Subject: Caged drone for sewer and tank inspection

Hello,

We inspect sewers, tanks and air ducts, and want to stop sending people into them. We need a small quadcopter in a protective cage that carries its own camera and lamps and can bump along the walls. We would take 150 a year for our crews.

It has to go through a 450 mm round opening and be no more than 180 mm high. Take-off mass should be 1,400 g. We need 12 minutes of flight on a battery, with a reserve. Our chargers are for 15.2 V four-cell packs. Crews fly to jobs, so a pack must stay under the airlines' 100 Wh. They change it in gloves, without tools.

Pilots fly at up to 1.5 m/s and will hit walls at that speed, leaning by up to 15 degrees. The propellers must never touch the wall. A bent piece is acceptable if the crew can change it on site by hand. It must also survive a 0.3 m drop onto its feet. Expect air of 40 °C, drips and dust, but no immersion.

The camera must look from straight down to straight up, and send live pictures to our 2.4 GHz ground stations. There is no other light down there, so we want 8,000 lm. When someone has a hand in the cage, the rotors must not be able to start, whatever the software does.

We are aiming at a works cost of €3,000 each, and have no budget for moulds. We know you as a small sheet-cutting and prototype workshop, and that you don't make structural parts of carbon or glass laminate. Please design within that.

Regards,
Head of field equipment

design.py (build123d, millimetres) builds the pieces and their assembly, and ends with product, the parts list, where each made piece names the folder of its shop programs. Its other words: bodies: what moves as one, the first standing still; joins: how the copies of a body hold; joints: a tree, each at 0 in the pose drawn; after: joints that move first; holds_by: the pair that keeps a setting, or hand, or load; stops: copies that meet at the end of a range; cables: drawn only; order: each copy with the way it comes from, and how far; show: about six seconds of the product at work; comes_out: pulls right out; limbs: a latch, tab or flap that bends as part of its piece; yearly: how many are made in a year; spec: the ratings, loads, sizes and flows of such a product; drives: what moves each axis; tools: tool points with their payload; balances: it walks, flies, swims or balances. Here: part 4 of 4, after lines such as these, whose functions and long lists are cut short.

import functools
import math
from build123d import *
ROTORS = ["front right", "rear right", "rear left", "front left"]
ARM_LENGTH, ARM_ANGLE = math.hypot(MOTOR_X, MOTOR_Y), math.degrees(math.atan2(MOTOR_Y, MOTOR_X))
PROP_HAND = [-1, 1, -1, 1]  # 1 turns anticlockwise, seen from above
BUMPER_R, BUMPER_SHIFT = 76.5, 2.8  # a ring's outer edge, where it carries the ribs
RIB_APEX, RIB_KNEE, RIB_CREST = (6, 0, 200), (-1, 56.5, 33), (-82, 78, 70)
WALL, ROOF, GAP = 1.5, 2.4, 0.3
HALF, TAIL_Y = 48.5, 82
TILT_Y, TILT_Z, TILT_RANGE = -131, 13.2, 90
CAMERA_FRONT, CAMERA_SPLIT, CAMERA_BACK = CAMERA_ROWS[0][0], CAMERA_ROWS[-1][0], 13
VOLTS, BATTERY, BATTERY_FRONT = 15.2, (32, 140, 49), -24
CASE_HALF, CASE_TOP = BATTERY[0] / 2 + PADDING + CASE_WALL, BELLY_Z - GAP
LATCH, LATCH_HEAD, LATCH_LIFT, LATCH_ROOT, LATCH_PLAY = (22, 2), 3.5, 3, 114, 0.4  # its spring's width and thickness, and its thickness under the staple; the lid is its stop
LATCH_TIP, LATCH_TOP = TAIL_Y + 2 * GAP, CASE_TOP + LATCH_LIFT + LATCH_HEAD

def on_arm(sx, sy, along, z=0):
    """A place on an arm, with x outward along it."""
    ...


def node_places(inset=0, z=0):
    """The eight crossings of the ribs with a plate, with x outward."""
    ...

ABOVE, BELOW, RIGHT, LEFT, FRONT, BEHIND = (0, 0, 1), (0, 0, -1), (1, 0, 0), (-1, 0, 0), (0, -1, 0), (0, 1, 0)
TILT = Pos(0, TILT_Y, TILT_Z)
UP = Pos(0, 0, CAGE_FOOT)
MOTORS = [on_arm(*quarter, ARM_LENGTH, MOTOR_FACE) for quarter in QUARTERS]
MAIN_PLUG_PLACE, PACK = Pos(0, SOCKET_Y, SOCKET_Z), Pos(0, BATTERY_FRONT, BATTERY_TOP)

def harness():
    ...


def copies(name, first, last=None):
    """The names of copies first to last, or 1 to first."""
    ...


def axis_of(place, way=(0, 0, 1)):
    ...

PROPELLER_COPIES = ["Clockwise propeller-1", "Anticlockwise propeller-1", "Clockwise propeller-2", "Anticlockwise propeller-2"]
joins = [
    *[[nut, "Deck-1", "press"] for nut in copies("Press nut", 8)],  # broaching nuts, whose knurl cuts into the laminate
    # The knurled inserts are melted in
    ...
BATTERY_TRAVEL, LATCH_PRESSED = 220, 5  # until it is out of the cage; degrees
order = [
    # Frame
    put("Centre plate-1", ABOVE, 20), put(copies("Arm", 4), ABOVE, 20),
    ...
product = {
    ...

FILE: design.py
    "bodies": {
        "frame": ["Deck-1"],
        **{f"{name} rotor": [f"Motor bell-{k}", PROPELLER_COPIES[k - 1], f"Propeller nut-{k}"] for k, name in enumerate(ROTORS, 1)},
        "camera": ["Camera housing-1", "Camera cover-1", "Camera module-1", "Lens seal-1", *copies("Camera screw", 4), "Pivot stub-1", "Stub screw-1", "Lead grommet-1", "Pivot bearing inner ring-1", "Servo output-1"],
        "battery": ["Battery case-1", "Battery lid-1", "Battery-1", "Battery pad-1", "Battery plug-1"],
    },
    "joins": joins,

    "joints": [
        *[{"name": f"{name} rotor", "type": "hinge", "on": "frame", "moves": f"{name} rotor", "at": list((UP * motor).position), "axis": [0, 0, hand]}
          for name, motor, hand in zip(ROTORS, MOTORS, PROP_HAND)],
        {"name": "camera tilt", "type": "hinge", "on": "frame", "moves": "camera", "at": list((UP * TILT).position), "axis": [-1, 0, 0], "range": [-TILT_RANGE, TILT_RANGE]},
        {"name": "battery", "type": "slide", "on": "frame", "moves": "battery", "at": list((UP * MAIN_PLUG_PLACE).position), "axis": list(BEHIND), "range": [0, BATTERY_TRAVEL],
         "comes_out": True, "after": {"latch": LATCH_PRESSED}, "holds_by": ["Battery lid-1", "Belly-1"]},
    ],
    "stops": [{"joint": "battery", "at": 0, "between": ["Battery case-1", "Battery tray-1"]}],
    "limbs": [{"name": "latch", "of": "Battery lid-1", "box": [[-LATCH[0] / 2 - GAP, TAIL_Y, CASE_TOP + 1], [LATCH[0] / 2 + GAP, LATCH_ROOT - GAP, 0]],
               "at": list((UP * Pos(0, LATCH_ROOT - GAP, LATCH_TOP - LATCH[1] / 2)).position), "axis": [1, 0, 0], "range": [0, LATCH_PRESSED]}],
    # At 1950 rpm/V a motor gives 4.9 mN m an ampere: 16 A rated, 30 A peak, and 29,600 rpm unloaded.
    # It hovers at about 14,000 rpm with 3.7 N of thrust; full throttle gives about 9 N. The controller limits the tilt's speed and travel.
    "drives": [
        *[{"joint": f"{name} rotor", "by": [f"Motor stator-{k}", f"Motor bell-{k}"], "rated": 0.08, "peak": 0.15, "speed": 29600 * 6} for k, name in enumerate(ROTORS, 1)],
        {"joint": "camera tilt", "by": ["Servo case-1", "Servo output-1"], "rated": 0.07, "peak": 0.2, "speed": 120},
    ],
    "tools": [{"on": "Camera module-1", "at": list((UP * TILT * Pos(0, CAMERA_FRONT, 0)).position), "payload_kg": 0}],
    "balances": True,  # it flies
    # Rails. Battery, 13.2 to 17.4 V, 27 A mean and 126 A for seconds: XT90 and 10 AWG to the speed controller and, by a 10 A fuse, to the power board and the radio.
    # Motors: one 45 A channel each, limited to 30 A; three 18 AWG phases through an MR30 plug.
    # Flight controller: battery voltage through the speed controller's lead, and a 3.3 V converter of its own.
    # Payload 5 V, 2.6 of 3 A: the computer and, through it, its fan, the recorder, both cameras and the range sensors. The radio feeds its own fan.
    # Servo 5 V, 1 of 2 A: a converter of its own; a timer of the flight controller steers it by way of the power board.
    # Lamps: a constant-current driver each, 1.2 A at 11.5 V; the flight controller dims each side's pair.
    # Stops. Sticks and kill go from the radio straight to the flight controller, which also lands on a lost link. The latching arming button
    # works a gate in the four motor signals: released or unplugged, it holds them low whatever the processor does, which only reads it through 100k.
    # The same contact lights its lamp while they are free. It is pressed only with the rotors standing, and the radio then starts them; the controller
    # refuses to if it finds the button pressed at power-up. Drawing the battery out by its rear end, 12 mm, isolates all.
    "cables": harness(),
    "order": order,
    "show": [
        {"move": {f"{name} rotor": 360 for name in ROTORS}, "light": True, "seconds": 1},
        *[{"move": {**{f"{name} rotor": turns * 360 for name in ROTORS}, "camera tilt": tilt}, "seconds": seconds, "steady": True}
          for turns, tilt, seconds in ((5, -TILT_RANGE, 1.3), (12, TILT_RANGE, 2.4), (16, 0, 1.3))],
    ],
    # The loads: full thrust on an arm; the peaks of a bump at 1.5 m/s on a front rib's apex, on its knee at full tilt, on the guard's corner,
    # and on the battery, sideways and against its latch; and the 800 N of a drop of 0.3 m, on the two skids
    "spec": {"grams": 1400, "volts": VOLTS, "watts": 405, "run_hours": 0.2, "loads": [
        {"on": "Motor base-1", "newtons": 10, "way": list(ABOVE)},
        {"on": "Rib-2", "newtons": 710, "way": list(BEHIND), "at": list((UP * node_places()[1] * Pos(RIB_APEX[0] - 2, 0, 0)).position)},
        {"on": "Rib-2", "newtons": 165, "way": list(BEHIND), "at": list((UP * node_places()[1] * Pos(-1, 0, -40)).position)},
        {"on": "Guard plate-1", "newtons": 1050, "way": axis_of(on_arm(1, 1, 0), LEFT), "at": list((UP * on_arm(1, 1, ARM_LENGTH + BUMPER_R)).position)},
        *[{"on": "Battery case-1", "newtons": newtons, "way": list(way)} for newtons, way in ((400, RIGHT), (680, BEHIND))],
        *[{"on": skid, "newtons": 400, "way": list(ABOVE)} for skid in copies("Skid foot", 2)],
    ]},
}
